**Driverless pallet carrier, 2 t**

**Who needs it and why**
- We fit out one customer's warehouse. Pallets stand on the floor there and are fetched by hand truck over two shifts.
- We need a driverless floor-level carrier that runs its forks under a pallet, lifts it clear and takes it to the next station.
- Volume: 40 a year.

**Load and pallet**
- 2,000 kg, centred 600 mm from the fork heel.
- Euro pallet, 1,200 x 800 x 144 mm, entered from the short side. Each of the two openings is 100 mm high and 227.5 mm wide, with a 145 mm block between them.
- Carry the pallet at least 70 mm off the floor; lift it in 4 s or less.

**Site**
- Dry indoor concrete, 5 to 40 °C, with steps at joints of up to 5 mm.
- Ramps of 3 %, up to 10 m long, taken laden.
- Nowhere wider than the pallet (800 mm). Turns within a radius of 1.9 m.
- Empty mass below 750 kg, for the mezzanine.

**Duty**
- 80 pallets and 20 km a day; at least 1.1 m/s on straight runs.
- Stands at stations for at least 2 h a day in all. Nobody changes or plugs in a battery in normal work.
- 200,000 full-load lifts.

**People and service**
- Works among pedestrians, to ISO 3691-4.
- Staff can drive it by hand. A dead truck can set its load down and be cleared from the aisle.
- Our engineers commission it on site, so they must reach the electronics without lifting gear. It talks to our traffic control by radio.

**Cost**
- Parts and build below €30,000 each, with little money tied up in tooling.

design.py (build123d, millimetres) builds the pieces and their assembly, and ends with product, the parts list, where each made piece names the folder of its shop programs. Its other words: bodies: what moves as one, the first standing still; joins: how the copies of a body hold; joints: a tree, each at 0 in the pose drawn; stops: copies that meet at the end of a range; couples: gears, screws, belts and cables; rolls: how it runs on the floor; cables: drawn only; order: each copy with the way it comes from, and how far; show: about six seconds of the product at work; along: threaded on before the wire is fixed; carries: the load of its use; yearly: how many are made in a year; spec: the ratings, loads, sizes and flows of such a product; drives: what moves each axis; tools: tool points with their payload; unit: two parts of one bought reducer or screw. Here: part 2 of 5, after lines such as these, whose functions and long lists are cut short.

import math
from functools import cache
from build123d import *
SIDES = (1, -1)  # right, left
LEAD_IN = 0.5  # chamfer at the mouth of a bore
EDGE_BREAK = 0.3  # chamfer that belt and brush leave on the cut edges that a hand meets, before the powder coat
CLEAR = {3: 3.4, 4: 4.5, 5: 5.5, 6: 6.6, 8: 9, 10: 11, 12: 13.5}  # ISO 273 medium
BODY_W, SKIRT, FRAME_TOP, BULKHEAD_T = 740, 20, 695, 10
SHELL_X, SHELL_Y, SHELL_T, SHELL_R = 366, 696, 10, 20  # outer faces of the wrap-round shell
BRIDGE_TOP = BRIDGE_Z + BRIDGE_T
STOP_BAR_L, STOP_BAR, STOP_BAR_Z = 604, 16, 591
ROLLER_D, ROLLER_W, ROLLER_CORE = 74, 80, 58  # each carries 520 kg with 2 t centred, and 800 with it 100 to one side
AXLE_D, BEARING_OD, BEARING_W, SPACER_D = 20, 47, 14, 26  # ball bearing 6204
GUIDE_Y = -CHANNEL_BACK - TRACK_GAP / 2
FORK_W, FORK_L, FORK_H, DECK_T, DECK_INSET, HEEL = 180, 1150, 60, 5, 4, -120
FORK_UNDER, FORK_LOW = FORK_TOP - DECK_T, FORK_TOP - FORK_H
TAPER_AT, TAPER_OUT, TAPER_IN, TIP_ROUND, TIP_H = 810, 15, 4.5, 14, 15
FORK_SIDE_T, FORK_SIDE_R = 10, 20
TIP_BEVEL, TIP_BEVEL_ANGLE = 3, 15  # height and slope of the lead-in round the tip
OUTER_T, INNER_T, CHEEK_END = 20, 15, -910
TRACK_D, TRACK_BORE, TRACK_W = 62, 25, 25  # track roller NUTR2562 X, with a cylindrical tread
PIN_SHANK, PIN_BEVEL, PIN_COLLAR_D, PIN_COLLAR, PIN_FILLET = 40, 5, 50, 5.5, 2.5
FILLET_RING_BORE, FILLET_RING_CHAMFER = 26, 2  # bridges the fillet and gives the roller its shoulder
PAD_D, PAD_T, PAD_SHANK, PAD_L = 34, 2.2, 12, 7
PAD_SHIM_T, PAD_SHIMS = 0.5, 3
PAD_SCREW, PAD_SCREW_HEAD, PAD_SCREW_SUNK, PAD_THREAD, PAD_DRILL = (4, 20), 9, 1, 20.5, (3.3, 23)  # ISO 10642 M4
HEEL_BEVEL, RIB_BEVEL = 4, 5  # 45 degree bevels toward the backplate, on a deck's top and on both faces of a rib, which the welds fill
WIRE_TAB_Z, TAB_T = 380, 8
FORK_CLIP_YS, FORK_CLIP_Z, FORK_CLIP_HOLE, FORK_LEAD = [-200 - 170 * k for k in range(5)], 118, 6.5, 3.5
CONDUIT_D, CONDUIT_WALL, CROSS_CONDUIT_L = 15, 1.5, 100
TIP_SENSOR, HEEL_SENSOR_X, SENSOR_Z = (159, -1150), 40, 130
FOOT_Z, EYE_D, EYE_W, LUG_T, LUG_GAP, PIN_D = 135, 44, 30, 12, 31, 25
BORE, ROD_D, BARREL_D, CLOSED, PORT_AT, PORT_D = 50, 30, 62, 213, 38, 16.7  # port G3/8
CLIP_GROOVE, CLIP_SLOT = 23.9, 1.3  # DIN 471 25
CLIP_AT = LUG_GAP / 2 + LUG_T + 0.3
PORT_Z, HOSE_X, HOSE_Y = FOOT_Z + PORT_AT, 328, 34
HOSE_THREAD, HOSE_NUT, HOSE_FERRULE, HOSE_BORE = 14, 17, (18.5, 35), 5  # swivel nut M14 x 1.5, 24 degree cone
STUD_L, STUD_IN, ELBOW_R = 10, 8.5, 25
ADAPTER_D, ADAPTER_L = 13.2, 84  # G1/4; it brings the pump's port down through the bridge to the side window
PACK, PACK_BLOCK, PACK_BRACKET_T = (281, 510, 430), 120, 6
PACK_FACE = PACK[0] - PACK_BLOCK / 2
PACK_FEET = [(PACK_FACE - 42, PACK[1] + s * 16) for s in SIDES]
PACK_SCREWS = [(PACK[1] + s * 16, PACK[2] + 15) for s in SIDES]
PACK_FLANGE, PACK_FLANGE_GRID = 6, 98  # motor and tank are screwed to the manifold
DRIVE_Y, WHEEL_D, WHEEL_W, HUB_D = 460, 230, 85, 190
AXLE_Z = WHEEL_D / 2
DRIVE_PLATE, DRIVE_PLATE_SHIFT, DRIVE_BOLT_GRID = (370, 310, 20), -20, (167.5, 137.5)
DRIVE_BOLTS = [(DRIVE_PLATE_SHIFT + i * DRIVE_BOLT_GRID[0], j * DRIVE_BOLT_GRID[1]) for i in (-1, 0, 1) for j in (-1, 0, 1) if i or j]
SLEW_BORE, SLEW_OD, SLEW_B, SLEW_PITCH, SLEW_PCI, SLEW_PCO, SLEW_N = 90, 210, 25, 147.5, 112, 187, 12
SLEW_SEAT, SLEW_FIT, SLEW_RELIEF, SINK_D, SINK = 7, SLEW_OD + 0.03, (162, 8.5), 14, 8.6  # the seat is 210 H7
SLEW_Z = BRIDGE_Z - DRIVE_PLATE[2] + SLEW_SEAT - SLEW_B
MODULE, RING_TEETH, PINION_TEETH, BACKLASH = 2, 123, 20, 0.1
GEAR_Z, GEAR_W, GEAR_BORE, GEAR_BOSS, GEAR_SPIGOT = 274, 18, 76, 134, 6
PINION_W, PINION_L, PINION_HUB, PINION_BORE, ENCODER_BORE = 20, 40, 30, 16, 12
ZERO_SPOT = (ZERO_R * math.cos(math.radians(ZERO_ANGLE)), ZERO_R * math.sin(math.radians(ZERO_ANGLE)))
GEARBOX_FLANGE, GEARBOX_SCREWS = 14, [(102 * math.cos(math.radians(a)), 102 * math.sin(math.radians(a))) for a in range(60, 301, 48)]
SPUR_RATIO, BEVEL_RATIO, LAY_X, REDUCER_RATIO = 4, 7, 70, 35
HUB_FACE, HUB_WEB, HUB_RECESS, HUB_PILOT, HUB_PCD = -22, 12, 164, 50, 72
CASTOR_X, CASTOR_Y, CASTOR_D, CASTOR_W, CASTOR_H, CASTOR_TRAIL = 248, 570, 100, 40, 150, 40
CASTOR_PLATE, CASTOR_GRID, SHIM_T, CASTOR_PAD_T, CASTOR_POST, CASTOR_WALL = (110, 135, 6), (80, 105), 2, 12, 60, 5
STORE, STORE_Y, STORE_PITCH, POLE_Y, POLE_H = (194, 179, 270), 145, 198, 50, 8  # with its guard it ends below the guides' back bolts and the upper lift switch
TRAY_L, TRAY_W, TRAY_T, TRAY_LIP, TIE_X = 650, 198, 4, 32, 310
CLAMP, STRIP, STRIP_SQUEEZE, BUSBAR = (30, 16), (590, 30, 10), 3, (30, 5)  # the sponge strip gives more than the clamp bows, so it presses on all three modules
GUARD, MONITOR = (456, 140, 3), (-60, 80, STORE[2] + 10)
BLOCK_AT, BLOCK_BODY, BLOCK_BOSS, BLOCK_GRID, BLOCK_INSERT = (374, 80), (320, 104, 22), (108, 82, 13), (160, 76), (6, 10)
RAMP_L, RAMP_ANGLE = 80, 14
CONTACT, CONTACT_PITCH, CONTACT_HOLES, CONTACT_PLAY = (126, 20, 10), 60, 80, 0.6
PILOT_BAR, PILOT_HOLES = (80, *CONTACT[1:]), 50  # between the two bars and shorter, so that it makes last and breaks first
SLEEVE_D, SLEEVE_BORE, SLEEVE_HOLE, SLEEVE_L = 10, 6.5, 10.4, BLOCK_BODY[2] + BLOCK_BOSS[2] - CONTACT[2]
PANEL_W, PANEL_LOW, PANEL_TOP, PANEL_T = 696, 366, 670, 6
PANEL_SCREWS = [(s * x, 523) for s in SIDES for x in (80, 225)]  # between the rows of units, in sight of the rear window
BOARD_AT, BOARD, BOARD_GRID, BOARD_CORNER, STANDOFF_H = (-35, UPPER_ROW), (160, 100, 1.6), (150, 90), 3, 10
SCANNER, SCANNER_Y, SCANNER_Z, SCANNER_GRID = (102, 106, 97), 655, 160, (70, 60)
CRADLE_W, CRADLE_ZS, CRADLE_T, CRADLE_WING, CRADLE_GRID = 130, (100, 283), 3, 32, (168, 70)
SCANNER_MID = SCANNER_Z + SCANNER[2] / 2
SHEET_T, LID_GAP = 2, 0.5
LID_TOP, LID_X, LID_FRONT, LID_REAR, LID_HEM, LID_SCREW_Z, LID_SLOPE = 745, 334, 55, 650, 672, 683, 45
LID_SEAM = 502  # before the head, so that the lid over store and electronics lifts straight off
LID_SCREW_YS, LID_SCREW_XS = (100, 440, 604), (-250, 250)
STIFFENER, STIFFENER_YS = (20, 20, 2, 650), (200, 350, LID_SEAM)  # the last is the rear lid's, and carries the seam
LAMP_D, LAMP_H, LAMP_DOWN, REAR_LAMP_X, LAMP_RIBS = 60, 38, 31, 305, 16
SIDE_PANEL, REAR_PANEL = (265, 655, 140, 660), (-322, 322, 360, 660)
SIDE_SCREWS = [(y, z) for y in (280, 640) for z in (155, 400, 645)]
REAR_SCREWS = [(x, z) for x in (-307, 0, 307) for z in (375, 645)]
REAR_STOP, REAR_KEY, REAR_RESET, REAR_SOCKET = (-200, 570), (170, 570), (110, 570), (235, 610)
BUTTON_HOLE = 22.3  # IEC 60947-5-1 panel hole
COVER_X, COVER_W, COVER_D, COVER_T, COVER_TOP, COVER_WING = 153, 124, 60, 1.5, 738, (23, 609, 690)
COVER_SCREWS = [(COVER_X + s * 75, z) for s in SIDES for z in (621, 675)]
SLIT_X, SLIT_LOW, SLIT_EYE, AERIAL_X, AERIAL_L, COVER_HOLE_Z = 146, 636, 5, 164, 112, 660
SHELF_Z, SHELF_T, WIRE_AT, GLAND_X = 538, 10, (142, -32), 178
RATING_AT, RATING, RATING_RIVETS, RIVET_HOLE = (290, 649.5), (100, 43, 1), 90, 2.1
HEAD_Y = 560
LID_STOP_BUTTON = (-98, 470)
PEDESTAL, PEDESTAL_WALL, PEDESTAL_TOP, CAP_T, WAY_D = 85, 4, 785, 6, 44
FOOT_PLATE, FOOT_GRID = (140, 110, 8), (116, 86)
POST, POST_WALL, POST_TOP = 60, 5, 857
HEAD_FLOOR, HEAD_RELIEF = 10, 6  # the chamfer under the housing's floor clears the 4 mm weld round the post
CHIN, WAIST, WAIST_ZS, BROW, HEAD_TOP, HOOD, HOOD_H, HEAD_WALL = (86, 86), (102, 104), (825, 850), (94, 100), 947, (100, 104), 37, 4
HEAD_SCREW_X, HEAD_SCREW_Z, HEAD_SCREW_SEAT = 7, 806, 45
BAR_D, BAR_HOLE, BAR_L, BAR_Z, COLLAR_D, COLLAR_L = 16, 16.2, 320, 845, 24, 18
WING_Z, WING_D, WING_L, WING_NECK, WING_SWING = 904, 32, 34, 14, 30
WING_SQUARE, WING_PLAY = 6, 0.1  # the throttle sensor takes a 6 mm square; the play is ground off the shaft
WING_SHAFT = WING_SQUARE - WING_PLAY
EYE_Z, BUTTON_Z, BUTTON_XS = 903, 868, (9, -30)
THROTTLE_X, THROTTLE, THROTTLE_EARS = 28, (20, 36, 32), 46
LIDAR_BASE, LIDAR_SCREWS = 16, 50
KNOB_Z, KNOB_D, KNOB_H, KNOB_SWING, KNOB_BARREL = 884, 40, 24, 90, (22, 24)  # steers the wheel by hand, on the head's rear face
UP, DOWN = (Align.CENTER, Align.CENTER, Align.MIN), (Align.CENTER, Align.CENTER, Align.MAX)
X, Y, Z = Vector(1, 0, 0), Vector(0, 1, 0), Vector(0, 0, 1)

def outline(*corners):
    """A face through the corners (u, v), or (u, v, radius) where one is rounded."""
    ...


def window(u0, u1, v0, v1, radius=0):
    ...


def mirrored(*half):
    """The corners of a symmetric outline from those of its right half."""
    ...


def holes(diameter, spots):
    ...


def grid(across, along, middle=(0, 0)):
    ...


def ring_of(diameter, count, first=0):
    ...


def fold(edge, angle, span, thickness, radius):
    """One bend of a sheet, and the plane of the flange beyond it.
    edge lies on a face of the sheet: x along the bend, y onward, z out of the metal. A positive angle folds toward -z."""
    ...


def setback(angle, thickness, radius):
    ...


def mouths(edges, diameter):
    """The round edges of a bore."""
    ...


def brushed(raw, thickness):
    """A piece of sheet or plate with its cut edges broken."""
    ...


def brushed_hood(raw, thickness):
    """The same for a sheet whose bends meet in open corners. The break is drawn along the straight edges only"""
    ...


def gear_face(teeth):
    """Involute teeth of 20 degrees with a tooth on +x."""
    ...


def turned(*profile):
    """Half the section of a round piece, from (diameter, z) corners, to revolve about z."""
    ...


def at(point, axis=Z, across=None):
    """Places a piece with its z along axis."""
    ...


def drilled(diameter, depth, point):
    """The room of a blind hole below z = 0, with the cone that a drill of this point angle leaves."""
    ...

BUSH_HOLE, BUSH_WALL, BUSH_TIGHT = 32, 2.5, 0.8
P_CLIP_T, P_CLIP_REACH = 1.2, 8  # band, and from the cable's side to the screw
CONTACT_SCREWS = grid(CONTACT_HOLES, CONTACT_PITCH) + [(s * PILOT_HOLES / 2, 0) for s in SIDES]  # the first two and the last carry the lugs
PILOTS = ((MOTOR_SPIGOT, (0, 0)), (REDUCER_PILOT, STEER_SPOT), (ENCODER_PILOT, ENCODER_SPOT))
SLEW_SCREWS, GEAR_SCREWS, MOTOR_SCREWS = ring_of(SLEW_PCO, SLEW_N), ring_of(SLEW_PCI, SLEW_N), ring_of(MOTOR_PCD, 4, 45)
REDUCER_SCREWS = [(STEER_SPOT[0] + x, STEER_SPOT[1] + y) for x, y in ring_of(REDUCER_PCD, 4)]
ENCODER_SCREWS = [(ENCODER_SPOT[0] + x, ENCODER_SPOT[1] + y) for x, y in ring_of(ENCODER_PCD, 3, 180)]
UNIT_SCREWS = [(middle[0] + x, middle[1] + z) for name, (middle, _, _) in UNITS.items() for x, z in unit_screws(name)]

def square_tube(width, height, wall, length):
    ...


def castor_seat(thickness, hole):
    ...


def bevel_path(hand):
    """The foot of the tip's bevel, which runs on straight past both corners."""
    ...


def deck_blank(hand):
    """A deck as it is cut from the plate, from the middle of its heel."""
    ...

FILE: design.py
def fork_deck(hand):
    path, slope = bevel_path(hand), math.tan(math.radians(TIP_BEVEL_ANGLE))
    with BuildPart() as deck:
        add(deck_blank(hand))
        with BuildSketch(Plane(path @ 0, (path % 0).cross(Z) * hand, (path % 0) * -hand)):
            add(outline((-1, -slope), (DECK_T / slope, DECK_T), (-1, DECK_T)))
        sweep(path=path, mode=Mode.SUBTRACT)
        rims = [e for face in deck.faces() if abs(face.normal_at().Z) < 0.001 for e in face.edges()]
        chamfer([e for e in rims if rims.count(e) == 1], EDGE_BREAK)
        with BuildSketch(Plane.YZ):
            add(outline((0, DECK_T / 2 - HEEL_BEVEL), (0, DECK_T / 2), (-HEEL_BEVEL, DECK_T / 2)))
        extrude(amount=FORK_W / 2, both=True, mode=Mode.SUBTRACT)
    return deck.part


def make_fork_deck():
    return fork_deck(1)


def make_left_fork_deck():
    return fork_deck(-1)


def fork_side(taper, face):
    """A fork's side plate from the top of its heel; its outside looks to face * x. The nose turns in and rises."""
    back, high = setback(taper, FORK_SIDE_T, FORK_SIDE_R), FORK_H - DECK_T
    nose = (FORK_L - TIP_ROUND - TAPER_AT) / math.cos(math.radians(taper)) - back
    edge = Plane((0, back - TAPER_AT, 0), Z * face, X * face)
    bend, flange = fold(edge, taper, sorted((0, -face * high)), FORK_SIDE_T, FORK_SIDE_R)
    with BuildPart() as side:
        with BuildSketch(edge):
            add(window(0, -face * high, back - TAPER_AT, 0))
        extrude(amount=-FORK_SIDE_T)
        add(bend)
        with BuildSketch(flange):
            add(outline((0, 0), (0, nose), (-face * TIP_H, nose, 6), (-face * high, 10), (-face * high, 0)))
        extrude(amount=-FORK_SIDE_T)
    return side.part


def make_right_fork_outer_side():
    return brushed(fork_side(TAPER_OUT, 1), FORK_SIDE_T)


def make_right_fork_inner_side():
    return brushed(fork_side(TAPER_IN, -1), FORK_SIDE_T)


def make_left_fork_outer_side():
    return brushed(fork_side(TAPER_OUT, -1), FORK_SIDE_T)


def make_left_fork_inner_side():
    return brushed(fork_side(TAPER_IN, 1), FORK_SIDE_T)


def make_tip_plate():
    drop = FORK_UNDER - SENSOR_Z
    with BuildPart() as plate:
        with BuildSketch(Plane.XZ):
            add(outline(*mirrored((18, -drop, 8), (18, drop))))
            Circle(6, mode=Mode.SUBTRACT)  # M12 x 1
        extrude(amount=TAB_T)
    return plate.part


def make_cross_conduit():
    """Keeps the left photocell's cable off the cylinder; the cable's plug passes through it."""
    with BuildPart() as tube:
        Cylinder(CONDUIT_D / 2, CROSS_CONDUIT_L, align=UP)
        Hole(CONDUIT_D / 2 - CONDUIT_WALL)
    return tube.part


PIN_FIT, PIN_SEAT = TRACK_BORE - 0.02, PIN_COLLAR + PIN_FILLET
PIN_END = PIN_SEAT + TRACK_W + 0.1
PAD_SEAT = PIN_END + PAD_SHIMS * PAD_SHIM_T


def make_roller_pin():
    """Of bar that is quenched and tempered to 900 MPa. z = 0 is the collar's face on the cheek. A weld goes round the collar, and the bevel at the shank's end is welded flush."""
    with BuildPart() as pin:
        revolve(turned((0, -OUTER_T), (PIN_SHANK - 2 * PIN_BEVEL, -OUTER_T), (PIN_SHANK, PIN_BEVEL - OUTER_T), (PIN_SHANK, 0), (PIN_COLLAR_D, 0), (PIN_COLLAR_D, PIN_COLLAR),
                       (PIN_FIT, PIN_COLLAR, PIN_FILLET), (PIN_FIT, PIN_END - 1), (PIN_FIT - 2, PIN_END), (0, PIN_END)), Axis.Z)
        with Locations((0, 0, PIN_END)):
            add([drilled(PAD_SHANK, PAD_L + 1, 140), rod(PAD_SCREW[0], -PAD_THREAD, 0), drilled(*PAD_DRILL, 140)], mode=Mode.SUBTRACT)
        chamfer(mouths(pin.edges(), PAD_SHANK).group_by(Axis.Z)[-1], LEAD_IN)
    return pin.part


def make_fillet_ring():
    """z = 0 lies on the pin's collar."""
    with BuildPart() as part:
        Cylinder(PAD_D / 2, PIN_FILLET, align=UP)
        Hole(FILLET_RING_BORE / 2)
        chamfer(mouths(part.edges(), FILLET_RING_BORE).group_by(Axis.Z)[0], FILLET_RING_CHAMFER)
    return part.part


def make_pad_shim():
    with BuildPart() as shim:
        Cylinder(PAD_D / 2, PAD_SHIM_T, align=UP)
        Hole(PAD_SHANK / 2 + 0.2)
    return shim.part


def make_thrust_pad():
    """Keeps the track roller on its pin and slides on the channel's web; its screw lies below the face that wears."""
    shank = PAD_SHANK - 0.1
    with BuildPart() as pad:
        revolve(turned((0, -PAD_L), (shank - 1, -PAD_L), (shank, 1 - PAD_L), (shank, 0), (PAD_D, 0), (PAD_D, PAD_T - 1), (PAD_D - 2, PAD_T), (0, PAD_T)), Axis.Z)
        with Locations((0, 0, PAD_T)):
            CounterSinkHole(CLEAR[PAD_SCREW[0]] / 2, PAD_SCREW_HEAD / 2 + PAD_SCREW_SUNK, counter_sink_angle=90)
    return pad.part


CYLINDER_PIN_FIT, CYLINDER_PIN_END = PIN_D - 0.06, CLIP_AT + CLIP_SLOT + 2.9


def make_cylinder_pin():
    d, half = CYLINDER_PIN_FIT, CYLINDER_PIN_END
    with BuildPart() as pin:
        revolve(turned((0, -half), (d - 2, -half), (d, 1 - half), (d, half - 1), (d - 2, half), (0, half)), Axis.Z)
        for s in SIDES:
            revolve(turned((CLIP_GROOVE, s * CLIP_AT), (PIN_D, s * CLIP_AT), (PIN_D, s * (CLIP_AT + CLIP_SLOT)), (CLIP_GROOVE, s * (CLIP_AT + CLIP_SLOT))), Axis.Z, mode=Mode.SUBTRACT)
    return pin.part


def make_pack_bracket():
    """From the face of the power pack's manifold and the top of the bridge."""
    t, high, long = PACK_BRACKET_T, PACK[2] + 35 - BRIDGE_TOP, 58
    with BuildPart() as bracket:
        with BuildSketch(Plane.XZ):
            add(outline((0, 0, 2.5 * t), (0, high), (-t, high), (-t, t, 1.5 * t), (-long, t), (-long, 0)))
        extrude(amount=PACK_BLOCK / 4, both=True)
        with BuildSketch():
            add(holes(CLEAR[8], [(x - PACK_FACE, y - PACK[1]) for x, y in PACK_FEET]))
        extrude(amount=t, mode=Mode.SUBTRACT)
        with BuildSketch(Plane.YZ):
            add(holes(CLEAR[10], [(y - PACK[1], z - BRIDGE_TOP) for y, z in PACK_SCREWS]))
        extrude(amount=-t, mode=Mode.SUBTRACT)
    return bracket.part


# ---------------------------------------------------------------- drive module
def make_drive_plate():
    """z = 0 is the underside, on the steering axis."""
    with BuildPart() as plate:
        with BuildSketch():
            with Locations((DRIVE_PLATE_SHIFT, 0)):
                RectangleRounded(*DRIVE_PLATE[:2], 10)
            for diameter, spots in [(d, [spot]) for d, spot in PILOTS] + [(12, DRIVE_BOLTS), (8, SLEW_SCREWS + MOTOR_SCREWS + [ZERO_SPOT]), (5, REDUCER_SCREWS), (4, ENCODER_SCREWS)]:
                add(holes(diameter, spots), mode=Mode.SUBTRACT)
        extrude(amount=DRIVE_PLATE[2])
        Cylinder(SLEW_FIT / 2, SLEW_SEAT, align=UP, mode=Mode.SUBTRACT)  # centres the outer ring
        Cylinder(SLEW_RELIEF[0] / 2, SLEW_RELIEF[1], align=UP, mode=Mode.SUBTRACT)  # clears the inner ring
        chamfer(mouths(plate.edges(), SLEW_FIT).group_by(Axis.Z)[0], LEAD_IN)
        for diameter, _ in PILOTS:
            chamfer(mouths(plate.edges(), diameter).group_by(Axis.Z)[-1], LEAD_IN)
    return plate.part


GEAR_SEAT, SPIGOT_FIT = SLEW_Z - GEAR_Z, SLEW_BORE - 0.02


def make_ring_gear():
    top = GEAR_SEAT + GEAR_SPIGOT
    with BuildPart() as gear:
        extrude(gear_face(RING_TEETH), GEAR_W)
        revolve(turned((0, GEAR_W), (GEAR_BOSS, GEAR_W), (GEAR_BOSS, GEAR_SEAT), (SPIGOT_FIT, GEAR_SEAT), (SPIGOT_FIT, top - 1), (SPIGOT_FIT - 2, top), (0, top)), Axis.Z)
        Hole(GEAR_BORE / 2)
        chamfer(mouths(gear.edges(), GEAR_BORE), 2 * LEAD_IN)
        with BuildSketch():
            add(holes(CLEAR[8], GEAR_SCREWS) + holes(10, GEARBOX_SCREWS) + holes(5, [ZERO_SPOT]))
        extrude(amount=top, mode=Mode.SUBTRACT)
        with BuildSketch():
            add(holes(SINK_D, GEAR_SCREWS))
        extrude(amount=SINK, mode=Mode.SUBTRACT)
    return gear.part


def pinion(bore):
    with BuildPart() as blank:
        extrude(gear_face(PINION_TEETH), PINION_W)
        revolve(turned((0, PINION_W), (PINION_HUB, PINION_W), (PINION_HUB, PINION_L - 1), (PINION_HUB - 2, PINION_L), (0, PINION_L)), Axis.Z)
        Hole(bore / 2)
        chamfer(mouths(blank.edges(), bore).group_by(Axis.Z)[-1], LEAD_IN)
    return blank.part


PINION_KEY, PINION_KEYWAY = 5, PINION_BORE / 2 + 2.3  # DIN 6885 5 x 5
ENCODER_KEY, ENCODER_KEYWAY = 4, ENCODER_BORE / 2 + 1.8  # DIN 6885 4 x 4


def make_steering_pinion():
    with BuildPart() as part:
        add(pinion(PINION_BORE))
        Box(PINION_KEYWAY, PINION_KEY, PINION_L, align=(Align.MIN, Align.CENTER, Align.MIN), mode=Mode.SUBTRACT)
    return part.part


def make_encoder_pinion():
    """Keyed, and clamped against the shaft's shoulder by an end screw, since both safety channels rely on it."""
    with BuildPart() as part:
        add(pinion(ENCODER_BORE))
        Box(ENCODER_KEYWAY, ENCODER_KEY, PINION_L, align=(Align.MIN, Align.CENTER, Align.MIN), mode=Mode.SUBTRACT)
    return part.part


# ---------------------------------------------------------------- supply and electronics
def make_store_clamp():
    with BuildPart() as clamp:
        Box(TRAY_L, *CLAMP, align=DOWN)
        with Locations(*[(s * TIE_X, 0) for s in SIDES]):
            Hole(CLEAR[8] / 2)
    return clamp.part


def make_store_guard():
    """Keeps fingers and dropped tools off the busbars; an ear at each end goes on a tie rod."""
    (long, wide, thick), ear = GUARD, CLAMP[0] / 2 + 3
    with BuildPart() as guard:
        with BuildSketch():
            add(outline(*mirrored((long / 2, wide / 2, 10), (long / 2, ear, 6), (TRAY_L / 2, ear, 10), (TRAY_L / 2, -ear, 10), (long / 2, -ear, 6), (long / 2, -wide / 2, 10))))
            add(holes(CLEAR[8], [(s * TIE_X, 0) for s in SIDES]), mode=Mode.SUBTRACT)
        extrude(amount=thick)
    return guard.part


def make_busbar():
    with BuildPart() as bar:
        with BuildSketch():
            RectangleRounded(2 * STORE_PITCH + BUSBAR[0] + 6, BUSBAR[0], 5)
            with GridLocations(STORE_PITCH, 0, 3, 1):
                Circle(CLEAR[10] / 2, mode=Mode.SUBTRACT)
        extrude(amount=BUSBAR[1])
    return bar.part


def make_contact_block():
    """z = 0 lies on the shell's outside, with a ramp at each end and the bars flush between them. The boss stands in through the shell, and the screws come from inside."""
    half, top = BLOCK_BODY[0] / 2, BLOCK_BODY[2]
    with BuildPart() as block:
        with BuildSketch():
            RectangleRounded(*BLOCK_BODY[:2], 8)
        extrude(amount=top)
        with BuildSketch():
            RectangleRounded(*BLOCK_BOSS[:2], 5)
        extrude(amount=-BLOCK_BOSS[2])
        with BuildSketch(Plane.XZ):
            add([outline((s * (half - RAMP_L), top), (s * half, top), (s * half, top - RAMP_L * math.tan(math.radians(RAMP_ANGLE)))) for s in SIDES])
        extrude(amount=BLOCK_BODY[1], both=True, mode=Mode.SUBTRACT)
        for (long, wide, deep), y in ((CONTACT, CONTACT_PITCH / 2), (PILOT_BAR, 0), (CONTACT, -CONTACT_PITCH / 2)):
            with Locations((0, y, top)):
                Box(long + CONTACT_PLAY, wide + CONTACT_PLAY, deep, align=DOWN, mode=Mode.SUBTRACT)
        with Locations(*grid(*BLOCK_GRID)):
            Cylinder((BLOCK_INSERT[0] + 1) / 2, BLOCK_INSERT[1] + 2, align=UP, mode=Mode.SUBTRACT)  # M6 heat-set inserts
        with Locations(*CONTACT_SCREWS):
            Hole(SLEEVE_HOLE / 2)
    return block.part


def contact_bar(size, pitch):
    with BuildPart() as bar:
        with BuildSketch():
            Rectangle(*size[:2])
            with GridLocations(pitch, 0, 2, 1):
                Circle(3, mode=Mode.SUBTRACT)
        extrude(amount=size[2])
    return bar.part


def make_contact_bar():
    return contact_bar(CONTACT, CONTACT_HOLES)


def make_pilot_bar():
    return contact_bar(PILOT_BAR, PILOT_HOLES)


def make_contact_sleeve():
    """Carries the current, and the screw's force, from the bar through the block to the lug."""
    with BuildPart() as sleeve:
        Cylinder(SLEEVE_D / 2, SLEEVE_L, align=UP)
        chamfer(sleeve.edges().filter_by(GeomType.CIRCLE), 0.3)
        Hole(SLEEVE_BORE / 2)
    return sleeve.part


def make_electronics_plate():
    with BuildPart() as plate:
        with BuildSketch(Plane.XZ):
            add(window(-PANEL_W / 2, PANEL_W / 2, PANEL_LOW, PANEL_TOP, 8))
            add(holes(CLEAR[6], PANEL_SCREWS), mode=Mode.SUBTRACT)
            add(holes(4, UNIT_SCREWS), mode=Mode.SUBTRACT)
            add(holes(3, grid(*BOARD_GRID, BOARD_AT)), mode=Mode.SUBTRACT)
        extrude(amount=PANEL_T)
    return plate.part


def make_io_board():
    with BuildPart() as board:
        with BuildSketch():
            RectangleRounded(*BOARD[:2], BOARD_CORNER)
            add(holes(3.2, grid(*BOARD_GRID)), mode=Mode.SUBTRACT)
        extrude(amount=BOARD[2])
    return board.part


def raw_scanner_cradle():
    """Fills the scanner's window, so that no hand gets through to the wheel. y = 0 lies on the shell's rear face."""
    t, half, deep = CRADLE_T, CRADLE_W / 2, SCANNER_Y - SHELL_Y
    with BuildPart() as cradle:
        with BuildSketch(Plane.XY.offset(CRADLE_ZS[0] - SCANNER_MID)):
            add(outline(*mirrored((half, deep - t, 2 * t), (half, 0, t), (half + CRADLE_WING, 0), (half + CRADLE_WING, t), (half - t, t, 2 * t), (half - t, deep, t))))
        extrude(amount=CRADLE_ZS[1] - CRADLE_ZS[0])
        with BuildSketch(Plane.XZ):
            add(holes(CLEAR[6], grid(*CRADLE_GRID)) + holes(CLEAR[5], grid(*SCANNER_GRID)))
        extrude(amount=CRADLE_W, both=True, mode=Mode.SUBTRACT)
    return cradle.part


def make_scanner_cradle():
    return brushed(raw_scanner_cradle(), CRADLE_T)


# ---------------------------------------------------------------- covers
@cache
def roof():
    """Both lids as one; z = 0 is the top. Four slopes meet in open mitres; sides and rear end in a lip that is screwed to the shell."""
    t, back, lean = SHEET_T, setback(LID_SLOPE, SHEET_T, SHEET_T), math.sin(math.radians(LID_SLOPE))
    middle, half_y, wide = (LID_FRONT + LID_REAR) / 2, (LID_REAR - LID_FRONT) / 2, SHELL_X - LID_GAP
    mitre = lambda half, down: half + lean * (down + back - t) - LID_GAP
    corner = (SHELL_X - LID_X) / lean + t - back
    side_drop, rear_drop = SHELL_X + t - LID_X, SHELL_Y + t - LID_REAR
    with BuildPart() as lid:
        with BuildSketch():
            add(window(back - LID_X, LID_X - back, LID_FRONT + back, LID_REAR - back))
            with Locations((0, HEAD_Y)):
                RectangleRounded(PEDESTAL + 2, PEDESTAL + 2, 2 * PEDESTAL_WALL + 1, mode=Mode.SUBTRACT)
            add(holes(BUTTON_HOLE, [LID_STOP_BUTTON]), mode=Mode.SUBTRACT)
        extrude(amount=-t)
        for y, way, long, lamps in ((LID_FRONT + back, -X, (LID_TOP - FRAME_TOP - 0.3) / lean - t - back, [0]), (LID_REAR - back, X, rear_drop / lean - 2 * back, [REAR_LAMP_X, -REAR_LAMP_X])):
            bend, slope = fold(Plane((0, y, 0), way, Z), LID_SLOPE, (back - LID_X, LID_X - back), t, t)
            add(bend)
            with BuildSketch(slope):
                add(outline(*mirrored((LID_X - back, 0), (wide, corner), (wide, long))))
                add(holes(20.3, [(x, LAMP_DOWN - back) for x in lamps]), mode=Mode.SUBTRACT)
            extrude(amount=-t)
        bend, lip = fold(slope.shift_origin(slope.from_local_coords((0, long))), 90 - LID_SLOPE, (-wide, wide), t, t)
        add(bend)
        with BuildSketch(lip):
            add(window(-wide, wide, 0, LID_TOP - rear_drop - back - LID_HEM))
            add(holes(CLEAR[5], [(x, LID_TOP - rear_drop - back - LID_SCREW_Z) for x in LID_SCREW_XS]), mode=Mode.SUBTRACT)
        extrude(amount=-t)
        for s in SIDES:
            long, lip_top = side_drop / lean - 2 * back, LID_TOP - side_drop - back
            reach, spot = mitre(half_y, long), lambda y, z: (s * (middle - y), lip_top - z)
            bend, slope = fold(Plane((s * (LID_X - back), middle, 0), -Y * s, Z), LID_SLOPE, (back - half_y, half_y - back), t, t)
            add(bend)
            with BuildSketch(slope):
                add(outline(*mirrored((half_y - back, 0), (reach, long))))
            extrude(amount=-t)
            bend, lip = fold(slope.shift_origin(slope.from_local_coords((0, long))), 90 - LID_SLOPE, (-reach, reach), t, t)
            add(bend)
            front, rear = BULKHEAD_T + 0.5, SHELL_Y + t
            with BuildSketch(lip):
                add(outline(spot(middle - reach, lip_top), spot(front, LID_TOP - LID_FRONT + front), spot(front, LID_HEM),
                            spot(rear, LID_HEM), spot(rear, LID_TOP - rear_drop), spot(middle + reach, lip_top)))
                add(holes(CLEAR[5], [spot(y, LID_SCREW_Z) for y in LID_SCREW_YS]), mode=Mode.SUBTRACT)
            extrude(amount=-t)
    return lid.part


def raw_lid():
    with BuildPart() as lid:
        add(roof())
        split(bisect_by=Plane.XZ.offset(LID_GAP - LID_SEAM), keep=Keep.TOP)
    return lid.part


def make_lid():
    return brushed_hood(raw_lid(), SHEET_T)


def raw_rear_lid():
    """Stays on round the pedestal."""
    with BuildPart() as lid:
        add(roof())
        split(bisect_by=Plane.XZ.offset(-LID_GAP - LID_SEAM), keep=Keep.BOTTOM)
    return lid.part


def make_rear_lid():
    return brushed_hood(raw_rear_lid(), SHEET_T)


def make_lid_stiffener():
    return square_tube(*STIFFENER)

def raw_side_panel():
    with BuildPart() as panel:
        with BuildSketch(Plane.YZ):
            add(window(*SIDE_PANEL, 10))
            add(holes(CLEAR[5], SIDE_SCREWS), mode=Mode.SUBTRACT)
            with Locations((460, 560), (460, 245)):
                with GridLocations(90, 14, 3, 6):
                    SlotOverall(75, 5, mode=Mode.SUBTRACT)  # vents
        extrude(amount=SHEET_T / 2, both=True)
    return panel.part


def make_side_panel():
    return brushed(raw_side_panel(), SHEET_T)


def raw_rear_panel():
    with BuildPart() as panel:
        with BuildSketch(Plane.XZ):
            add(window(*REAR_PANEL, 10))
            add(holes(CLEAR[5], REAR_SCREWS) + holes(BUTTON_HOLE, [REAR_STOP, REAR_KEY, REAR_RESET, REAR_SOCKET]), mode=Mode.SUBTRACT)
            with Locations((0, 450)):
                with GridLocations(90, 14, 5, 5):
                    SlotOverall(75, 5, mode=Mode.SUBTRACT)  # vents
        extrude(amount=-SHEET_T)
    return panel.part


def make_rear_panel():
    return brushed(raw_rear_panel(), SHEET_T)


def raw_sensor_cover():
    """The bright hat over the height encoder; x = 0 is its middle, y = 0 the bulkhead."""
    t, back = COVER_T, 2 * COVER_T
    half, low, high, deep = COVER_W / 2 - back, SHELF_Z + SHELF_T + 0.5, COVER_TOP - back, COVER_D - 2 * back
    wing, wing_low, wing_top = COVER_WING
    with BuildPart() as cover:
        with BuildSketch(Plane.XZ.offset(COVER_D)):
            add(window(-half, half, low, high))
            add(window(SLIT_X - COVER_X - 1.5, SLIT_X - COVER_X + 1.5, SLIT_LOW, high - 4, 1.5), mode=Mode.SUBTRACT)  # it stops short of the bend
            add(holes(SLIT_EYE, [(SLIT_X - COVER_X, SLIT_LOW)]), mode=Mode.SUBTRACT)
        extrude(amount=-t)
        bend, top = fold(Plane((0, -COVER_D, high), X, -Y), 90, (-half, half), t, t)
        add(bend)
        with BuildSketch(top):
            add(window(-half, half, 0, deep))
            add(holes(CLEAR[6], [(AERIAL_X - COVER_X, COVER_D / 2 - back)]), mode=Mode.SUBTRACT)
        extrude(amount=-t)
        for s in SIDES:
            up = lambda *zs: sorted(-s * z for z in zs)
            bend, wall = fold(Plane((s * half, -COVER_D, 0), -Z * s, -Y), 90, up(low, high), t, t)
            add(bend)
            with BuildSketch(wall):
                add(window(*up(low, high), 0, deep))
                add(window(*up(STOP_BAR_Z - 1, STOP_BAR_Z + STOP_BAR + 1), deep + back - STOP_BAR - 1, COVER_D), mode=Mode.SUBTRACT)  # steps over the stop bar
            extrude(amount=-t)
            bend, foot = fold(wall.shift_origin(wall.from_local_coords((0, deep))), -90, up(wing_low, wing_top), t, t)
            add(bend)
            with BuildSketch(foot):
                add(outline((-s * wing_low, 0), (-s * wing_low, wing - t, 3), (-s * wing_top, wing - t, 3), (-s * wing_top, 0)))
                add(holes(CLEAR[5], [(-s * z, x - COVER_X - COVER_W / 2 - t) for x, z in COVER_SCREWS if x > COVER_X]), mode=Mode.SUBTRACT)
            extrude(amount=-t)
    return cover.part


def make_sensor_cover():
    return brushed_hood(raw_sensor_cover(), COVER_T)


def make_rating_plate():
    with BuildPart() as plate:
        with BuildSketch(Plane.XZ):
            RectangleRounded(*RATING[:2], 2)
            with GridLocations(RATING_RIVETS, 0, 2, 1):
                Circle(1.1, mode=Mode.SUBTRACT)
        extrude(amount=RATING[2])
    return plate.part


# ---------------------------------------------------------------- head
def make_pedestal_foot():
    with BuildPart() as foot:
        with BuildSketch():
            RectangleRounded(*FOOT_PLATE[:2], 10)
            Circle(WAY_D / 2, mode=Mode.SUBTRACT)
            add(holes(CLEAR[8], grid(*FOOT_GRID)), mode=Mode.SUBTRACT)
        extrude(amount=FOOT_PLATE[2])
    return foot.part


def make_pedestal():
    return square_tube(PEDESTAL, PEDESTAL, PEDESTAL_WALL, PEDESTAL_TOP - CAP_T - FRAME_TOP - FOOT_PLATE[2])


def make_pedestal_cap():
    with BuildPart() as cap:
        with BuildSketch():
            RectangleRounded(PEDESTAL, PEDESTAL, 2 * PEDESTAL_WALL)
            Circle(WAY_D / 2, mode=Mode.SUBTRACT)
        extrude(amount=-CAP_T)
    return cap.part


def make_head_post():
    """Inside the housing; takes its screws and the grab bar."""
    with BuildPart() as post:
        add(square_tube(POST, POST, POST_WALL, POST_TOP - PEDESTAL_TOP))
        with Locations(at((0, 0, BAR_Z - PEDESTAL_TOP), X)):
            Hole(BAR_HOLE / 2)
        with Locations(*[at((s * HEAD_SCREW_X, 0, HEAD_SCREW_Z - PEDESTAL_TOP), Y) for s in SIDES]):
            Hole(2)
    return post.part


def make_head_housing():
    """z = 0 stands on the pedestal."""
    z, wall = lambda height: height - PEDESTAL_TOP, HEAD_WALL
    with BuildPart() as housing:
        for size, height in ((CHIN, PEDESTAL_TOP), (WAIST, WAIST_ZS[0])):
            with BuildSketch(Plane.XY.offset(z(height))):
                RectangleRounded(*size, 10)
        loft()
        extrude(housing.faces().sort_by(Axis.Z)[-1], WAIST_ZS[1] - WAIST_ZS[0] + 8)
        chamfer(housing.edges().group_by(Axis.Z)[-1], 1.5)
        with BuildSketch(Plane.XY.offset(z(WAIST_ZS[1]))):
            RectangleRounded(*BROW, 8)
        extrude(amount=HEAD_TOP - WAIST_ZS[1])
        for size, height in (((POST + 14, POST + 14), PEDESTAL_TOP + HEAD_FLOOR), ((BROW[0] - 2 * wall, BROW[1] - 2 * wall), WAIST_ZS[0])):
            with BuildSketch(Plane.XY.offset(z(height))):
                RectangleRounded(*size, 4)
        loft(mode=Mode.SUBTRACT)
        with BuildSketch(Plane.XY.offset(z(WAIST_ZS[0]))):
            RectangleRounded(BROW[0] - 2 * wall, BROW[1] - 2 * wall, 4)
        extrude(amount=HEAD_TOP, mode=Mode.SUBTRACT)
        with Locations((0, 0, z(HEAD_SCREW_Z))):
            Box(4 * HEAD_SCREW_X, 2 * HEAD_SCREW_SEAT - 2, 12)  # bosses that reach the post
        with Locations((THROTTLE_X - THROTTLE[0] / 2, 0, z(WING_Z) - THROTTLE[2] / 2)):
            Box(BROW[0] / 2 - 1 - THROTTLE_X + THROTTLE[0] / 2, THROTTLE_EARS + 12, 10, align=(Align.MIN, Align.CENTER, Align.MAX))  # shelf of the wings' sensor
        with Locations(*[(THROTTLE_X, s * THROTTLE_EARS / 2, z(WING_Z) - THROTTLE[2] / 2) for s in SIDES]):
            Hole(1.15, 10.5)
        with BuildSketch():
            RectangleRounded(POST + 0.6, POST + 0.6, 2 * POST_WALL)
        extrude(amount=z(POST_TOP), mode=Mode.SUBTRACT)
        chamfer(housing.faces().sort_by(Axis.Z)[0].inner_wires()[0].edges(), HEAD_RELIEF)
        with Locations(*[at((x * HEAD_SCREW_X, s * HEAD_SCREW_SEAT, z(HEAD_SCREW_Z)), Y * s) for x in SIDES for s in SIDES]):
            Cylinder(4.3, 10, align=UP, mode=Mode.SUBTRACT)
            Cylinder(CLEAR[4] / 2, HEAD_SCREW_SEAT, align=DOWN, mode=Mode.SUBTRACT)
        with BuildSketch(Plane.YZ):
            add(holes(BAR_D + 0.5, [(0, z(BAR_Z))]) + holes(WING_NECK + 0.5, [(0, z(WING_Z))]))
            add(holes(CLEAR[4], [(s * LIDAR_SCREWS / 2, z(HEAD_TOP) - LIDAR_BASE / 2) for s in SIDES]))
        extrude(amount=WAIST[0], both=True, mode=Mode.SUBTRACT)
        with BuildSketch(Plane.XZ.offset(BROW[1] / 2 - wall - 1)):
            add(holes(18.4, [(0, z(EYE_Z))]) + holes(12.4, [(x, z(BUTTON_Z)) for x in BUTTON_XS]))
        extrude(amount=wall + 1, mode=Mode.SUBTRACT)
        with Locations(at((0, BROW[1] / 2, z(KNOB_Z)), Y)):
            Hole(KNOB_BARREL[0] / 2 + 0.2, wall + 1)
    return housing.part


def make_grab_bar():
    with BuildPart() as bar:
        Cylinder(BAR_D / 2, BAR_L)
        chamfer(bar.edges().filter_by(GeomType.CIRCLE), 2)
    return bar.part


def make_bar_collar():
    with BuildPart() as collar:
        Cylinder(COLLAR_D / 2, COLLAR_L, align=UP)
        chamfer(collar.edges().filter_by(GeomType.CIRCLE), 1)
        Hole(BAR_HOLE / 2)
        with Locations(at((0, 0, COLLAR_L / 2), X)):
            Cylinder(2, COLLAR_D, align=UP, mode=Mode.SUBTRACT)
    return collar.part


WING_FACE, WING_SOCKET = BROW[0] / 2 + 0.4, 24


def make_thumb_wing():
    """z = 0 faces the housing; the neck runs in its wall."""
    with BuildPart() as wing:
        with BuildSketch(Plane.XY.offset(3)):
            Circle(WING_D / 2)
            SlotOverall(WING_D + 28, 12)
        extrude(amount=WING_L)
        fillet(wing.edges().filter_by(Axis.Z).filter_by(lambda e: abs(abs(e.center().Y) - 6) < 0.01 and abs(e.center().X) < WING_D / 2), 8)
        fillet(wing.edges().group_by(Axis.Z)[-1], 3)
        Cylinder(WING_NECK / 2 + 4, 3, align=UP)
        Cylinder(WING_NECK / 2, HEAD_WALL, align=DOWN)
        with Locations((0, 0, WING_SOCKET)):
            Box(WING_SQUARE + 0.2, WING_SQUARE + 0.2, WING_SOCKET + HEAD_WALL, align=DOWN, mode=Mode.SUBTRACT)
        with Locations(at((0, 0, WING_SOCKET - 8), Y)):
            Cylinder(2.5, WING_D, align=UP, mode=Mode.SUBTRACT)  # M4 heat-set insert
    return wing.part


def make_wing_shaft():
    with BuildPart() as shaft:
        Box(2 * (WING_FACE + WING_SOCKET - 1.4), WING_SHAFT, WING_SHAFT)
    return shaft.part


# ---------------------------------------------------------------- standard parts
def hexagon(across_flats, height, low=0):
    return Solid.extrude(Plane.XY.offset(low) * Face(Wire.make_polygon(ring_of(across_flats / math.cos(math.pi / 6), 6))), Z * height)


def rod(diameter, low, high, spot=(0, 0)):
    return Solid.make_cylinder(diameter / 2, high - low, Plane((*spot, low)))


@cache
def cap_screw(d, length):
    head = {3: 5.5, 4: 7, 5: 8.5, 6: 10, 8: 13, 10: 16, 12: 18}[d]
    with BuildPart() as screw:
        revolve(turned((0, -length), (d - 1, -length), (d, 0.5 - length), (d, 0), (head, 0), (head, 0.9 * d), (0.88 * head, d), (0, d)), Axis.Z)
        add(hexagon(0.8 * d, d, 0.45 * d), mode=Mode.SUBTRACT)
    return screw.part


@cache
def button_screw(d, length):
    head, high = {3: (5.7, 1.65), 4: (7.6, 2.2), 5: (9.5, 2.75), 6: (10.5, 3.3)}[d]
    with BuildPart() as screw:
        revolve(turned((0, -length), (d - 1, -length), (d, 0.5 - length), (d, 0), (head, 0), (head, 0.2 * high), (0.85 * head, 0.55 * high), (0.45 * head, high), (0, high)), Axis.Z)
        add(hexagon(0.6 * d, high, 0.35 * high), mode=Mode.SUBTRACT)
    return screw.part


@cache
def set_screw(d, length):
    with BuildPart() as screw:
        revolve(turned((0, -length), (d - 1, -length), (d, 0.5 - length), (d, 0), (0, 0)), Axis.Z)
        add(hexagon(d / 2, d, -0.4 * length), mode=Mode.SUBTRACT)
    return screw.part


@cache
def nut(d, across_flats, height):
    with BuildPart() as part:
        add(hexagon(across_flats, height))
        Hole(d / 2)
    return part.part


@cache
def ring(bore, outside, width):
    with BuildPart() as part:
        Cylinder(outside / 2, width, align=UP)
        Hole(bore / 2)
    return part.part


def make_pad_screw():
    d, length = PAD_SCREW
    with BuildPart() as screw:
        revolve(turned((0, -length), (d - 0.8, -length), (d, 0.4 - length), (d, (d - PAD_SCREW_HEAD) / 2), (PAD_SCREW_HEAD, 0), (0, 0)), Axis.Z)
        add(hexagon(0.6 * d, d, -0.45 * d), mode=Mode.SUBTRACT)
    return screw.part


def make_tapping_screw():
    with BuildPart() as screw:
        revolve(turned((0, -9.5), (0.6, -9.5), (2.9, -7.2), (2.9, 0), (5.5, 0), (5.5, 1.4), (3.6, 2.4), (0, 2.4)), Axis.Z)
    return screw.part


def heat_set_insert(d, length):
    with BuildPart() as insert:
        Cylinder((d + 1) / 2, length, align=DOWN)
        Hole(d / 2)
    return insert.part


def make_rivet():
    grip = BULKHEAD_T + RATING[2]
    with BuildPart() as rivet:
        revolve(turned((0, 1.2), (2.2, 0.9), (3.5, 0), (2, 0), (2, -grip), (3.5, -grip), (2.2, -grip - 0.9), (0, -grip - 1.2)), Axis.Z)
    return rivet.part


EXTERNAL_CIRCLIP_T = 1.2  # ring thickness
EXTERNAL_CIRCLIP_LUG = 4.4  # height of the lugs, across the ring
EXTERNAL_CIRCLIP_B = 3  # ring's width opposite the gap
EXTERNAL_CIRCLIP_HOLE = 2  # plier holes
EXTERNAL_CIRCLIP_WIDE = 4  # width of a lug, along the ring
EXTERNAL_CIRCLIP_GRIP = 0.1  # how far it is drawn into the groove's floor, on which it springs
EXTERNAL_CIRCLIP_GAP = 4.2  # gap between the lugs, fitted


def make_external_circlip_ring():
    inner = CLIP_GROOVE / 2 - EXTERNAL_CIRCLIP_GRIP
    across = EXTERNAL_CIRCLIP_GAP / 2 + EXTERNAL_CIRCLIP_WIDE / 2  # from the middle to a plier hole
    with BuildPart() as ring:
        with BuildSketch() as flat:
            with Locations((0, 0.2 * EXTERNAL_CIRCLIP_B)):
                Circle(inner + 0.8 * EXTERNAL_CIRCLIP_B)  # off centre: the ring thins towards its lugs
            with Locations((-across, -0.6 * inner), (across, -0.6 * inner)):
                Rectangle(EXTERNAL_CIRCLIP_WIDE, inner + EXTERNAL_CIRCLIP_LUG, align=(Align.CENTER, Align.MAX))
            Circle(inner + EXTERNAL_CIRCLIP_LUG, mode=Mode.INTERSECT)
            Circle(inner, mode=Mode.SUBTRACT)
            Rectangle(EXTERNAL_CIRCLIP_GAP, inner + 2 * EXTERNAL_CIRCLIP_LUG, align=(Align.CENTER, Align.MAX), mode=Mode.SUBTRACT)
            fillet(flat.vertices(), 0.15 * EXTERNAL_CIRCLIP_B)
            down = math.sqrt((inner + EXTERNAL_CIRCLIP_LUG - EXTERNAL_CIRCLIP_HOLE) ** 2 - across**2)
            with Locations((-across, -down), (across, -down)):
                Circle(EXTERNAL_CIRCLIP_HOLE / 2, mode=Mode.SUBTRACT)  # for the pliers
        extrude(amount=EXTERNAL_CIRCLIP_T)
    return ring.part


HEXAGON_STANDOFF_MALE_M = 3  # both threads, major diameter
HEXAGON_STANDOFF_MALE_PITCH = 0.5  # thread pitch
HEXAGON_STANDOFF_MALE_L = 10  # length of the hexagon, the height that it gives
HEXAGON_STANDOFF_MALE_STUD = 6  # stud length
HEXAGON_STANDOFF_MALE_AF = 5.5  # width across flats
HEXAGON_STANDOFF_MALE_DEPTH = 6  # female thread depth


def make_hexagon_standoff_male_standoff():
    up, down = (Align.CENTER, Align.CENTER, Align.MIN), (Align.CENTER, Align.CENTER, Align.MAX)
    with BuildPart() as standoff:
        Cylinder(0.59 * HEXAGON_STANDOFF_MALE_AF, HEXAGON_STANDOFF_MALE_L, align=up)
        chamfer(standoff.edges().filter_by(GeomType.CIRCLE), 0.08 * HEXAGON_STANDOFF_MALE_AF)  # turned ends, which cut the hexagon's corners
        with BuildSketch():
            RegularPolygon(HEXAGON_STANDOFF_MALE_AF / 2, 6, major_radius=False, rotation=30)
        extrude(amount=HEXAGON_STANDOFF_MALE_L, mode=Mode.INTERSECT)
        with Locations((0, 0, HEXAGON_STANDOFF_MALE_L)):
            Cylinder(HEXAGON_STANDOFF_MALE_M / 2, HEXAGON_STANDOFF_MALE_DEPTH, align=down, mode=Mode.SUBTRACT)  # female thread, at its major diameter
        Cylinder(HEXAGON_STANDOFF_MALE_M / 2 - 0.65 * HEXAGON_STANDOFF_MALE_PITCH, 1.5 * HEXAGON_STANDOFF_MALE_PITCH, align=down)  # undercut
        with Locations((0, 0, -1.5 * HEXAGON_STANDOFF_MALE_PITCH)):
            Cylinder(HEXAGON_STANDOFF_MALE_M / 2, HEXAGON_STANDOFF_MALE_STUD - 1.5 * HEXAGON_STANDOFF_MALE_PITCH, align=down)  # stud
        chamfer(standoff.edges().group_by(Axis.Z)[0], 0.6 * HEXAGON_STANDOFF_MALE_PITCH)
    return standoff.part


def make_gland():
    with BuildPart() as gland:
        add([rod(12, -8, 22), hexagon(15, 3.5), rod(16.7, 5.5, 17)])
        Hole(3.25)
    return gland.part


@cache
def bush(hole, length):
    """A flanged rubber sleeve that lines a cable's hole; the flange lies on z = 0."""
    with BuildPart() as sleeve:
        bore, outside, flange = hole - 2 * BUSH_WALL, hole + BUSH_TIGHT, hole + 2 * BUSH_WALL
        revolve(turned((bore, 2), (flange, 2), (flange, 0), (outside, 0), (outside, 1 - length), (hole - 1, -length), (bore, -length)), Axis.Z)
    return sleeve.part


@cache
def p_clip(d):
    """Stands on z = 0; the cable runs along y, and the screw is at +x."""
    t, screw = P_CLIP_T, d / 2 + P_CLIP_REACH
    with BuildPart() as clip:
        with BuildSketch(Plane.XZ):
            add(holes(d + 2 * t, [(0, d / 2 + t)]))
            add(window(0, screw + 5, 0, 2 * t))
            add(holes(d, [(0, d / 2 + t)]), mode=Mode.SUBTRACT)
        extrude(amount=5, both=True)
        with Locations((screw, 0)):
            Hole(CLEAR[4] / 2)
    return clip.part


def make_fork_clip():
    """Pushed into its hole as far as z = 0; the cable runs along y and snaps in from +z. The fins of its shank spring against the hole."""
    middle = P_CLIP_T + FORK_LEAD / 2
    with BuildPart() as clip:
        with BuildSketch(Plane.XZ):
            add(window(-5, 5, 0, P_CLIP_T))
            add(holes(FORK_LEAD + 2 * P_CLIP_T, [(0, middle)]))
            add(holes(FORK_LEAD, [(0, middle)]), mode=Mode.SUBTRACT)
            add(window(-0.4 * FORK_LEAD, 0.4 * FORK_LEAD, middle, 3 * middle), mode=Mode.SUBTRACT)
        extrude(amount=5, both=True)
        add(rod(3, -10, 0))
        with Locations(*[(0, 0, -2.5 * k) for k in range(1, 5)]):
            Cylinder(FORK_CLIP_HOLE / 2 + 0.2, 0.6, align=UP)
    return clip.part


@cache
def cable_lug(stud):
    """A tubular crimp lug for 16 mm2; its barrel points to +x."""
    with BuildPart() as lug:
        with BuildSketch():
            Circle(stud / 2 + 4)
            Rectangle(LUG_REACH - 14, 9, align=(Align.MIN, Align.CENTER))
            Circle(stud / 2 + 0.25, mode=Mode.SUBTRACT)
        extrude(amount=2)
        with Locations(at((LUG_REACH, 0, 4.9), X)):
            Cylinder(4.8, 16, align=DOWN)
    return lug.part


def make_pilot_lug():
    """An insulated ring terminal; its barrel points to +x."""
    with BuildPart() as lug:
        with BuildSketch():
            Circle(6)
            Rectangle(PILOT_LUG_END[0] - 8, 4, align=(Align.MIN, Align.CENTER))
            Circle(3.2, mode=Mode.SUBTRACT)
        extrude(amount=PILOT_LUG_T)
        with Locations(at(PILOT_LUG_END, X)):
            Cylinder(PILOT_LUG_END[2] - 0.1, 11, align=DOWN)
    return lug.part


LUG_REACH, PILOT_LUG_END, PILOT_LUG_T = 32, (22, 0, 2.4), 0.8


# ---------------------------------------------------------------- bought units: running gear
def make_roller_core():
    with BuildPart() as core:
        Cylinder(ROLLER_CORE / 2, ROLLER_W)
        Hole(BEARING_OD / 2 - 3)
        for s in SIDES:
            add(rod(BEARING_OD - 0.016, *sorted((s * ROLLER_W / 2, s * (ROLLER_W / 2 - BEARING_W)))), mode=Mode.SUBTRACT)
    return core.part


@cache
def tread(bore, diameter, width, edge):
    with BuildPart() as part:
        Cylinder(diameter / 2, width)
        fillet(part.edges().filter_by(GeomType.CIRCLE), edge)
        Hole(bore / 2)
    return part.part


TREAD_KEY = [(HUB_D, -12), (HUB_D + 8, -10), (HUB_D + 8, 10), (HUB_D, 12)]  # the tread is cast over this rib


def make_wheel_hub():
    """z runs along the axle, from the wheel's middle toward the gearbox."""
    half, web = WHEEL_W / 2, HUB_FACE - HUB_WEB
    with BuildPart() as hub:
        revolve(turned((HUB_PILOT, web), (HUB_RECESS, web), (HUB_RECESS, -half), (HUB_D - 2, -half), (HUB_D, 1 - half), *TREAD_KEY, (HUB_D, half - 1),
                       (HUB_D - 2, half), (HUB_RECESS, half), (HUB_RECESS, HUB_FACE), (HUB_PILOT + 2, HUB_FACE), (HUB_PILOT, HUB_FACE - 1)), Axis.Z)
        with PolarLocations(HUB_PCD / 2, 6):
            Hole(CLEAR[10] / 2)
    return hub.part


def make_drive_tyre():
    with BuildPart() as tyre:
        add(tread(HUB_D, WHEEL_D, WHEEL_W, 5))
        revolve(turned(*TREAD_KEY), Axis.Z, mode=Mode.SUBTRACT)
    return tyre.part


def make_castor_plate():
    with BuildPart() as plate:
        with Locations((0, 0, -CASTOR_PLATE[2])):
            add(castor_seat(CASTOR_PLATE[2], CLEAR[10]))
        add([rod(84, -15, -CASTOR_PLATE[2]), rod(16, -28.2, -15), rod(26, -31, -28.2)])  # upper race and king pin
    return plate.part


CASTOR_AXLE = (0, -CASTOR_TRAIL, CASTOR_D / 2 - CASTOR_H)


def make_castor_fork():
    """Swivel head, rocker and spring are drawn as one, at their working height"""
    gap, (_, axle_y, axle_z), pivot = CASTOR_W / 2 + 2, CASTOR_AXLE, (0, 20, -78)
    with BuildPart() as fork:
        with BuildSketch(Plane.YZ):
            add(outline((52, -22), (-40, -22), (-8, -68), (axle_y - 20, axle_z + 15, 10), (axle_y - 20, axle_z - 18, 12), (axle_y + 12, axle_z - 18, 12), (52, -84, 10)))
        extrude(amount=gap + 5, both=True)
        with Locations((0, 0, -28)):
            Box(2 * gap, 200, 200, align=DOWN, mode=Mode.SUBTRACT)
        add([rod(84, -22, -15.1), rod(30, pivot[2] + 3, -28, (0, 34))])  # lower race and spring
        add(rod(16.2, -28, -15), mode=Mode.SUBTRACT)
        with Locations(at(CASTOR_AXLE, X), at(pivot, X)):
            add([rod(15, -gap, gap), hexagon(19, 4.5, gap + 5), hexagon(19, 4.5, -gap - 9.5)])
    return fork.part


def make_castor_wheel():
    with BuildPart() as wheel:
        add(tread(15.1, CASTOR_D, CASTOR_W, 5))
        for s in SIDES:
            add(rod(CASTOR_D - 26, *sorted((s * 10, s * CASTOR_W))), mode=Mode.SUBTRACT)
        Cylinder(20, CASTOR_W + 3.6)
        Hole(7.55)
    return wheel.part


# ---------------------------------------------------------------- bought units: hydraulics
def eye(height, way):
    with BuildPart() as end:
        with Locations(at((0, 0, height), X)):
            Cylinder(EYE_D / 2, EYE_W)
        with Locations((0, 0, height + way * 13)):
            Box(EYE_W, EYE_D - 10, 26)
        with Locations(at((0, 0, height), X)):
            Hole(PIN_D / 2)
    return end.part


PORT_FACE = BARREL_D / 2 + 11


def make_cylinder_barrel():
    """Single-acting, closed by the load; the foot pin lies along x. Seals, wiper and breather are left out"""
    top = CLOSED - 30
    with BuildPart() as barrel:
        add(rod(BARREL_D, 25, top))
        chamfer(barrel.edges().filter_by(GeomType.CIRCLE), 2)
        add(eye(0, 1))
        with Locations(at((0, 0, PORT_AT), Y)):
            add(rod(25, 20, PORT_FACE))
            add([rod(PORT_D, PORT_FACE - 13, PORT_FACE), rod(6, 0, PORT_FACE)], mode=Mode.SUBTRACT)
        add([rod(BORE, 33, top - 18), rod(ROD_D + 0.1, 33, top)], mode=Mode.SUBTRACT)
    return barrel.part


def make_cylinder_rod():
    with BuildPart() as part:
        add([rod(20, 33, 41), rod(BORE - 0.1, 41, 58), rod(ROD_D, 58, CLOSED - 25), eye(CLOSED, -1)])
    return part.part


VALVE_REACH, VALVE_TAIL = HOSE_Y - GUIDE_Y - PORT_FACE, 28


def make_burst_valve():
    """Screwed into the cylinder's port along z; its elbow's stud points along x."""
    with BuildPart() as valve:
        add([rod(PORT_D, -11, 0), hexagon(22, 30), rod(19, 30, VALVE_REACH + 9)])
        with Locations(at((0, 0, VALVE_REACH), X)):
            add([rod(16, 0, VALVE_TAIL), hexagon(19, 14, VALVE_TAIL - 14), rod(HOSE_THREAD, VALVE_TAIL, VALVE_TAIL + STUD_L)])
            add(rod(6, 0, VALVE_TAIL + STUD_L), mode=Mode.SUBTRACT)
        add(rod(6, -11, VALVE_REACH + 3), mode=Mode.SUBTRACT)
    return valve.part


def make_port_adapter():
    """z = 0 seats on the manifold."""
    with BuildPart() as adapter:
        add([rod(ADAPTER_D, -12, 0), rod(19, 0, ADAPTER_L), hexagon(19, 14, ADAPTER_L - 14), rod(HOSE_THREAD, ADAPTER_L, ADAPTER_L + STUD_L)])
        Hole(3)
    return adapter.part


def make_hose_end():
    """z = 0 is the swivel nut's rim."""
    with BuildPart() as end:
        add([hexagon(HOSE_NUT, HOSE_NUT), rod(HOSE_FERRULE[0], HOSE_NUT, HOSE_NUT + HOSE_FERRULE[1])])
        add(rod(HOSE_THREAD, 0, STUD_IN), mode=Mode.SUBTRACT)
        Hole(HOSE_BORE / 2)
    return end.part


def make_hose_elbow():
    """z = 0 is the swivel nut's rim; the hose leaves along x."""
    with BuildPart() as end:
        with BuildSketch(Plane.XY.offset(HOSE_NUT)):
            Circle(HOSE_BORE / 2 + 2)
            Circle(HOSE_BORE / 2, mode=Mode.SUBTRACT)
        revolve(axis=Axis((ELBOW_R, 0, HOSE_NUT), Y), revolution_arc=90)
        add(nut(HOSE_BORE, HOSE_NUT, HOSE_NUT))
        add(rod(HOSE_THREAD, 0, STUD_IN), mode=Mode.SUBTRACT)
        with Locations(at((ELBOW_R, 0, HOSE_NUT + ELBOW_R), X)):
            add(ring(HOSE_BORE, *HOSE_FERRULE))
    return end.part


VALVE_SPOT, PUMP_POLES = (-22, 0, PACK_BLOCK / 2 + 62), [(s * 20, 135, 66) for s in SIDES]
PACK_FLANGE_SCREWS = grid(PACK_FLANGE_GRID, PACK_FLANGE_GRID)


def make_pump_manifold():
    half = PACK_BLOCK / 2
    with BuildPart() as manifold:
        Box(PACK_BLOCK, half, PACK_BLOCK)
        chamfer(manifold.edges().filter_by(Axis.Y), 3)
        with Locations(VALVE_SPOT[:2]):  # lowering valve and its coil
            add([hexagon(24, 10, half), rod(38, half + 10, VALVE_SPOT[2] - 10), rod(14, half, VALVE_SPOT[2])])
        with Locations((28, 0)):  # relief valve
            add([hexagon(19, 12, half), rod(12, half, half + 30)])
        with Locations(at((half, 0, 30), X)):  # lowers the forks by hand, from the side window
            add([rod(10, 0, 5), hexagon(19, 7, 5)])
        with Locations((HOSE_X - PACK[0], 0)):  # pressure port G1/4
            add([rod(ADAPTER_D, -half, 14 - half), rod(6, -half, -20)], mode=Mode.SUBTRACT)
        with Locations(*[at((-half, y - PACK[1], z - PACK[2]), X) for y, z in PACK_SCREWS]):
            Cylinder(5, 18, align=UP, mode=Mode.SUBTRACT)
        with Locations(*[at((x, s * half / 2, z), Y * s) for s in SIDES for x, z in PACK_FLANGE_SCREWS]):
            Cylinder(3, 14, align=DOWN, mode=Mode.SUBTRACT)
    return manifold.part


def pack_flange(side):
    with BuildPart() as flange:
        with BuildSketch(Plane((0, side * PACK_BLOCK / 4, 0), X, Y * side)):
            RectangleRounded(PACK_BLOCK - 4, PACK_BLOCK - 4, 9)
            add(holes(CLEAR[6], PACK_FLANGE_SCREWS), mode=Mode.SUBTRACT)
        extrude(amount=PACK_FLANGE)
    return flange.part


def make_pump_motor():
    with BuildPart() as motor:
        with Locations(at((0, PACK_BLOCK / 4, 0), Y)):
            add(rod(112, 0, 135))
        fillet(motor.edges().group_by(Axis.Y)[-1], 10)
        add([pack_flange(1)] + [rod(14, 40, z, (x, y)) for x, y, z in PUMP_POLES])
    return motor.part


def make_oil_tank():
    with BuildPart() as tank:
        with Locations(at((0, -PACK_BLOCK / 4, 0), -Y)):
            add(rod(112, 0, 95))
        fillet(tank.edges().group_by(Axis.Y)[0], 15)
        add([pack_flange(-1), rod(20, 45, 64, (0, -75)), rod(30, 64, 76, (0, -75))])  # filler and breather
        with Locations(at((0, -PACK_BLOCK / 4, 0), -Y)):
            add(rod(98, 0, 88), mode=Mode.SUBTRACT)
    return tank.part


# ---------------------------------------------------------------- bought units: drive
def make_slewing_outer_ring():
    p, v, mid = SLEW_PITCH + 0.5, 7, SLEW_B / 2
    with BuildPart() as outer:
        revolve(turned((p, 0), (SLEW_OD - 2, 0), (SLEW_OD, 1), (SLEW_OD, SLEW_B - 1), (SLEW_OD - 2, SLEW_B), (p, SLEW_B), (p, mid + v), (p + 2 * v, mid), (p, mid - v)), Axis.Z)
        add([rod(CLEAR[8], 0, SLEW_B, spot) for spot in SLEW_SCREWS] + [rod(SINK_D, 0, SINK, spot) for spot in SLEW_SCREWS], mode=Mode.SUBTRACT)
    return outer.part


def make_slewing_inner_ring():
    p, v, mid = SLEW_PITCH, 7, SLEW_B / 2
    with BuildPart() as inner:  # the row of crossed rollers is drawn as one ridge
        revolve(turned((SLEW_BORE, 1), (SLEW_BORE + 2, 0), (p - 0.5, 0), (p - 0.5, mid - v), (p, mid - v),
                       (p + 2 * v, mid), (p, mid + v), (p - 0.5, mid + v), (p - 0.5, SLEW_B), (SLEW_BORE, SLEW_B)), Axis.Z)
        add([rod(8, 0, SLEW_B, spot) for spot in GEAR_SCREWS], mode=Mode.SUBTRACT)
    return inner.part


# The gearbox's z = 0 is the floor under the steering axis; its gears are drawn as pitch cylinders and cones
SPUR_ZS, SPUR_D, CROWN_D, INPUT_FLANGE = (239, 256), 2 * LAY_X / (1 + SPUR_RATIO), 126, 277
AXLE = at((0, 0, AXLE_Z), X)
WHEEL_BEARING_XS, INPUT_BEARING = (2, 26), (261, 273)
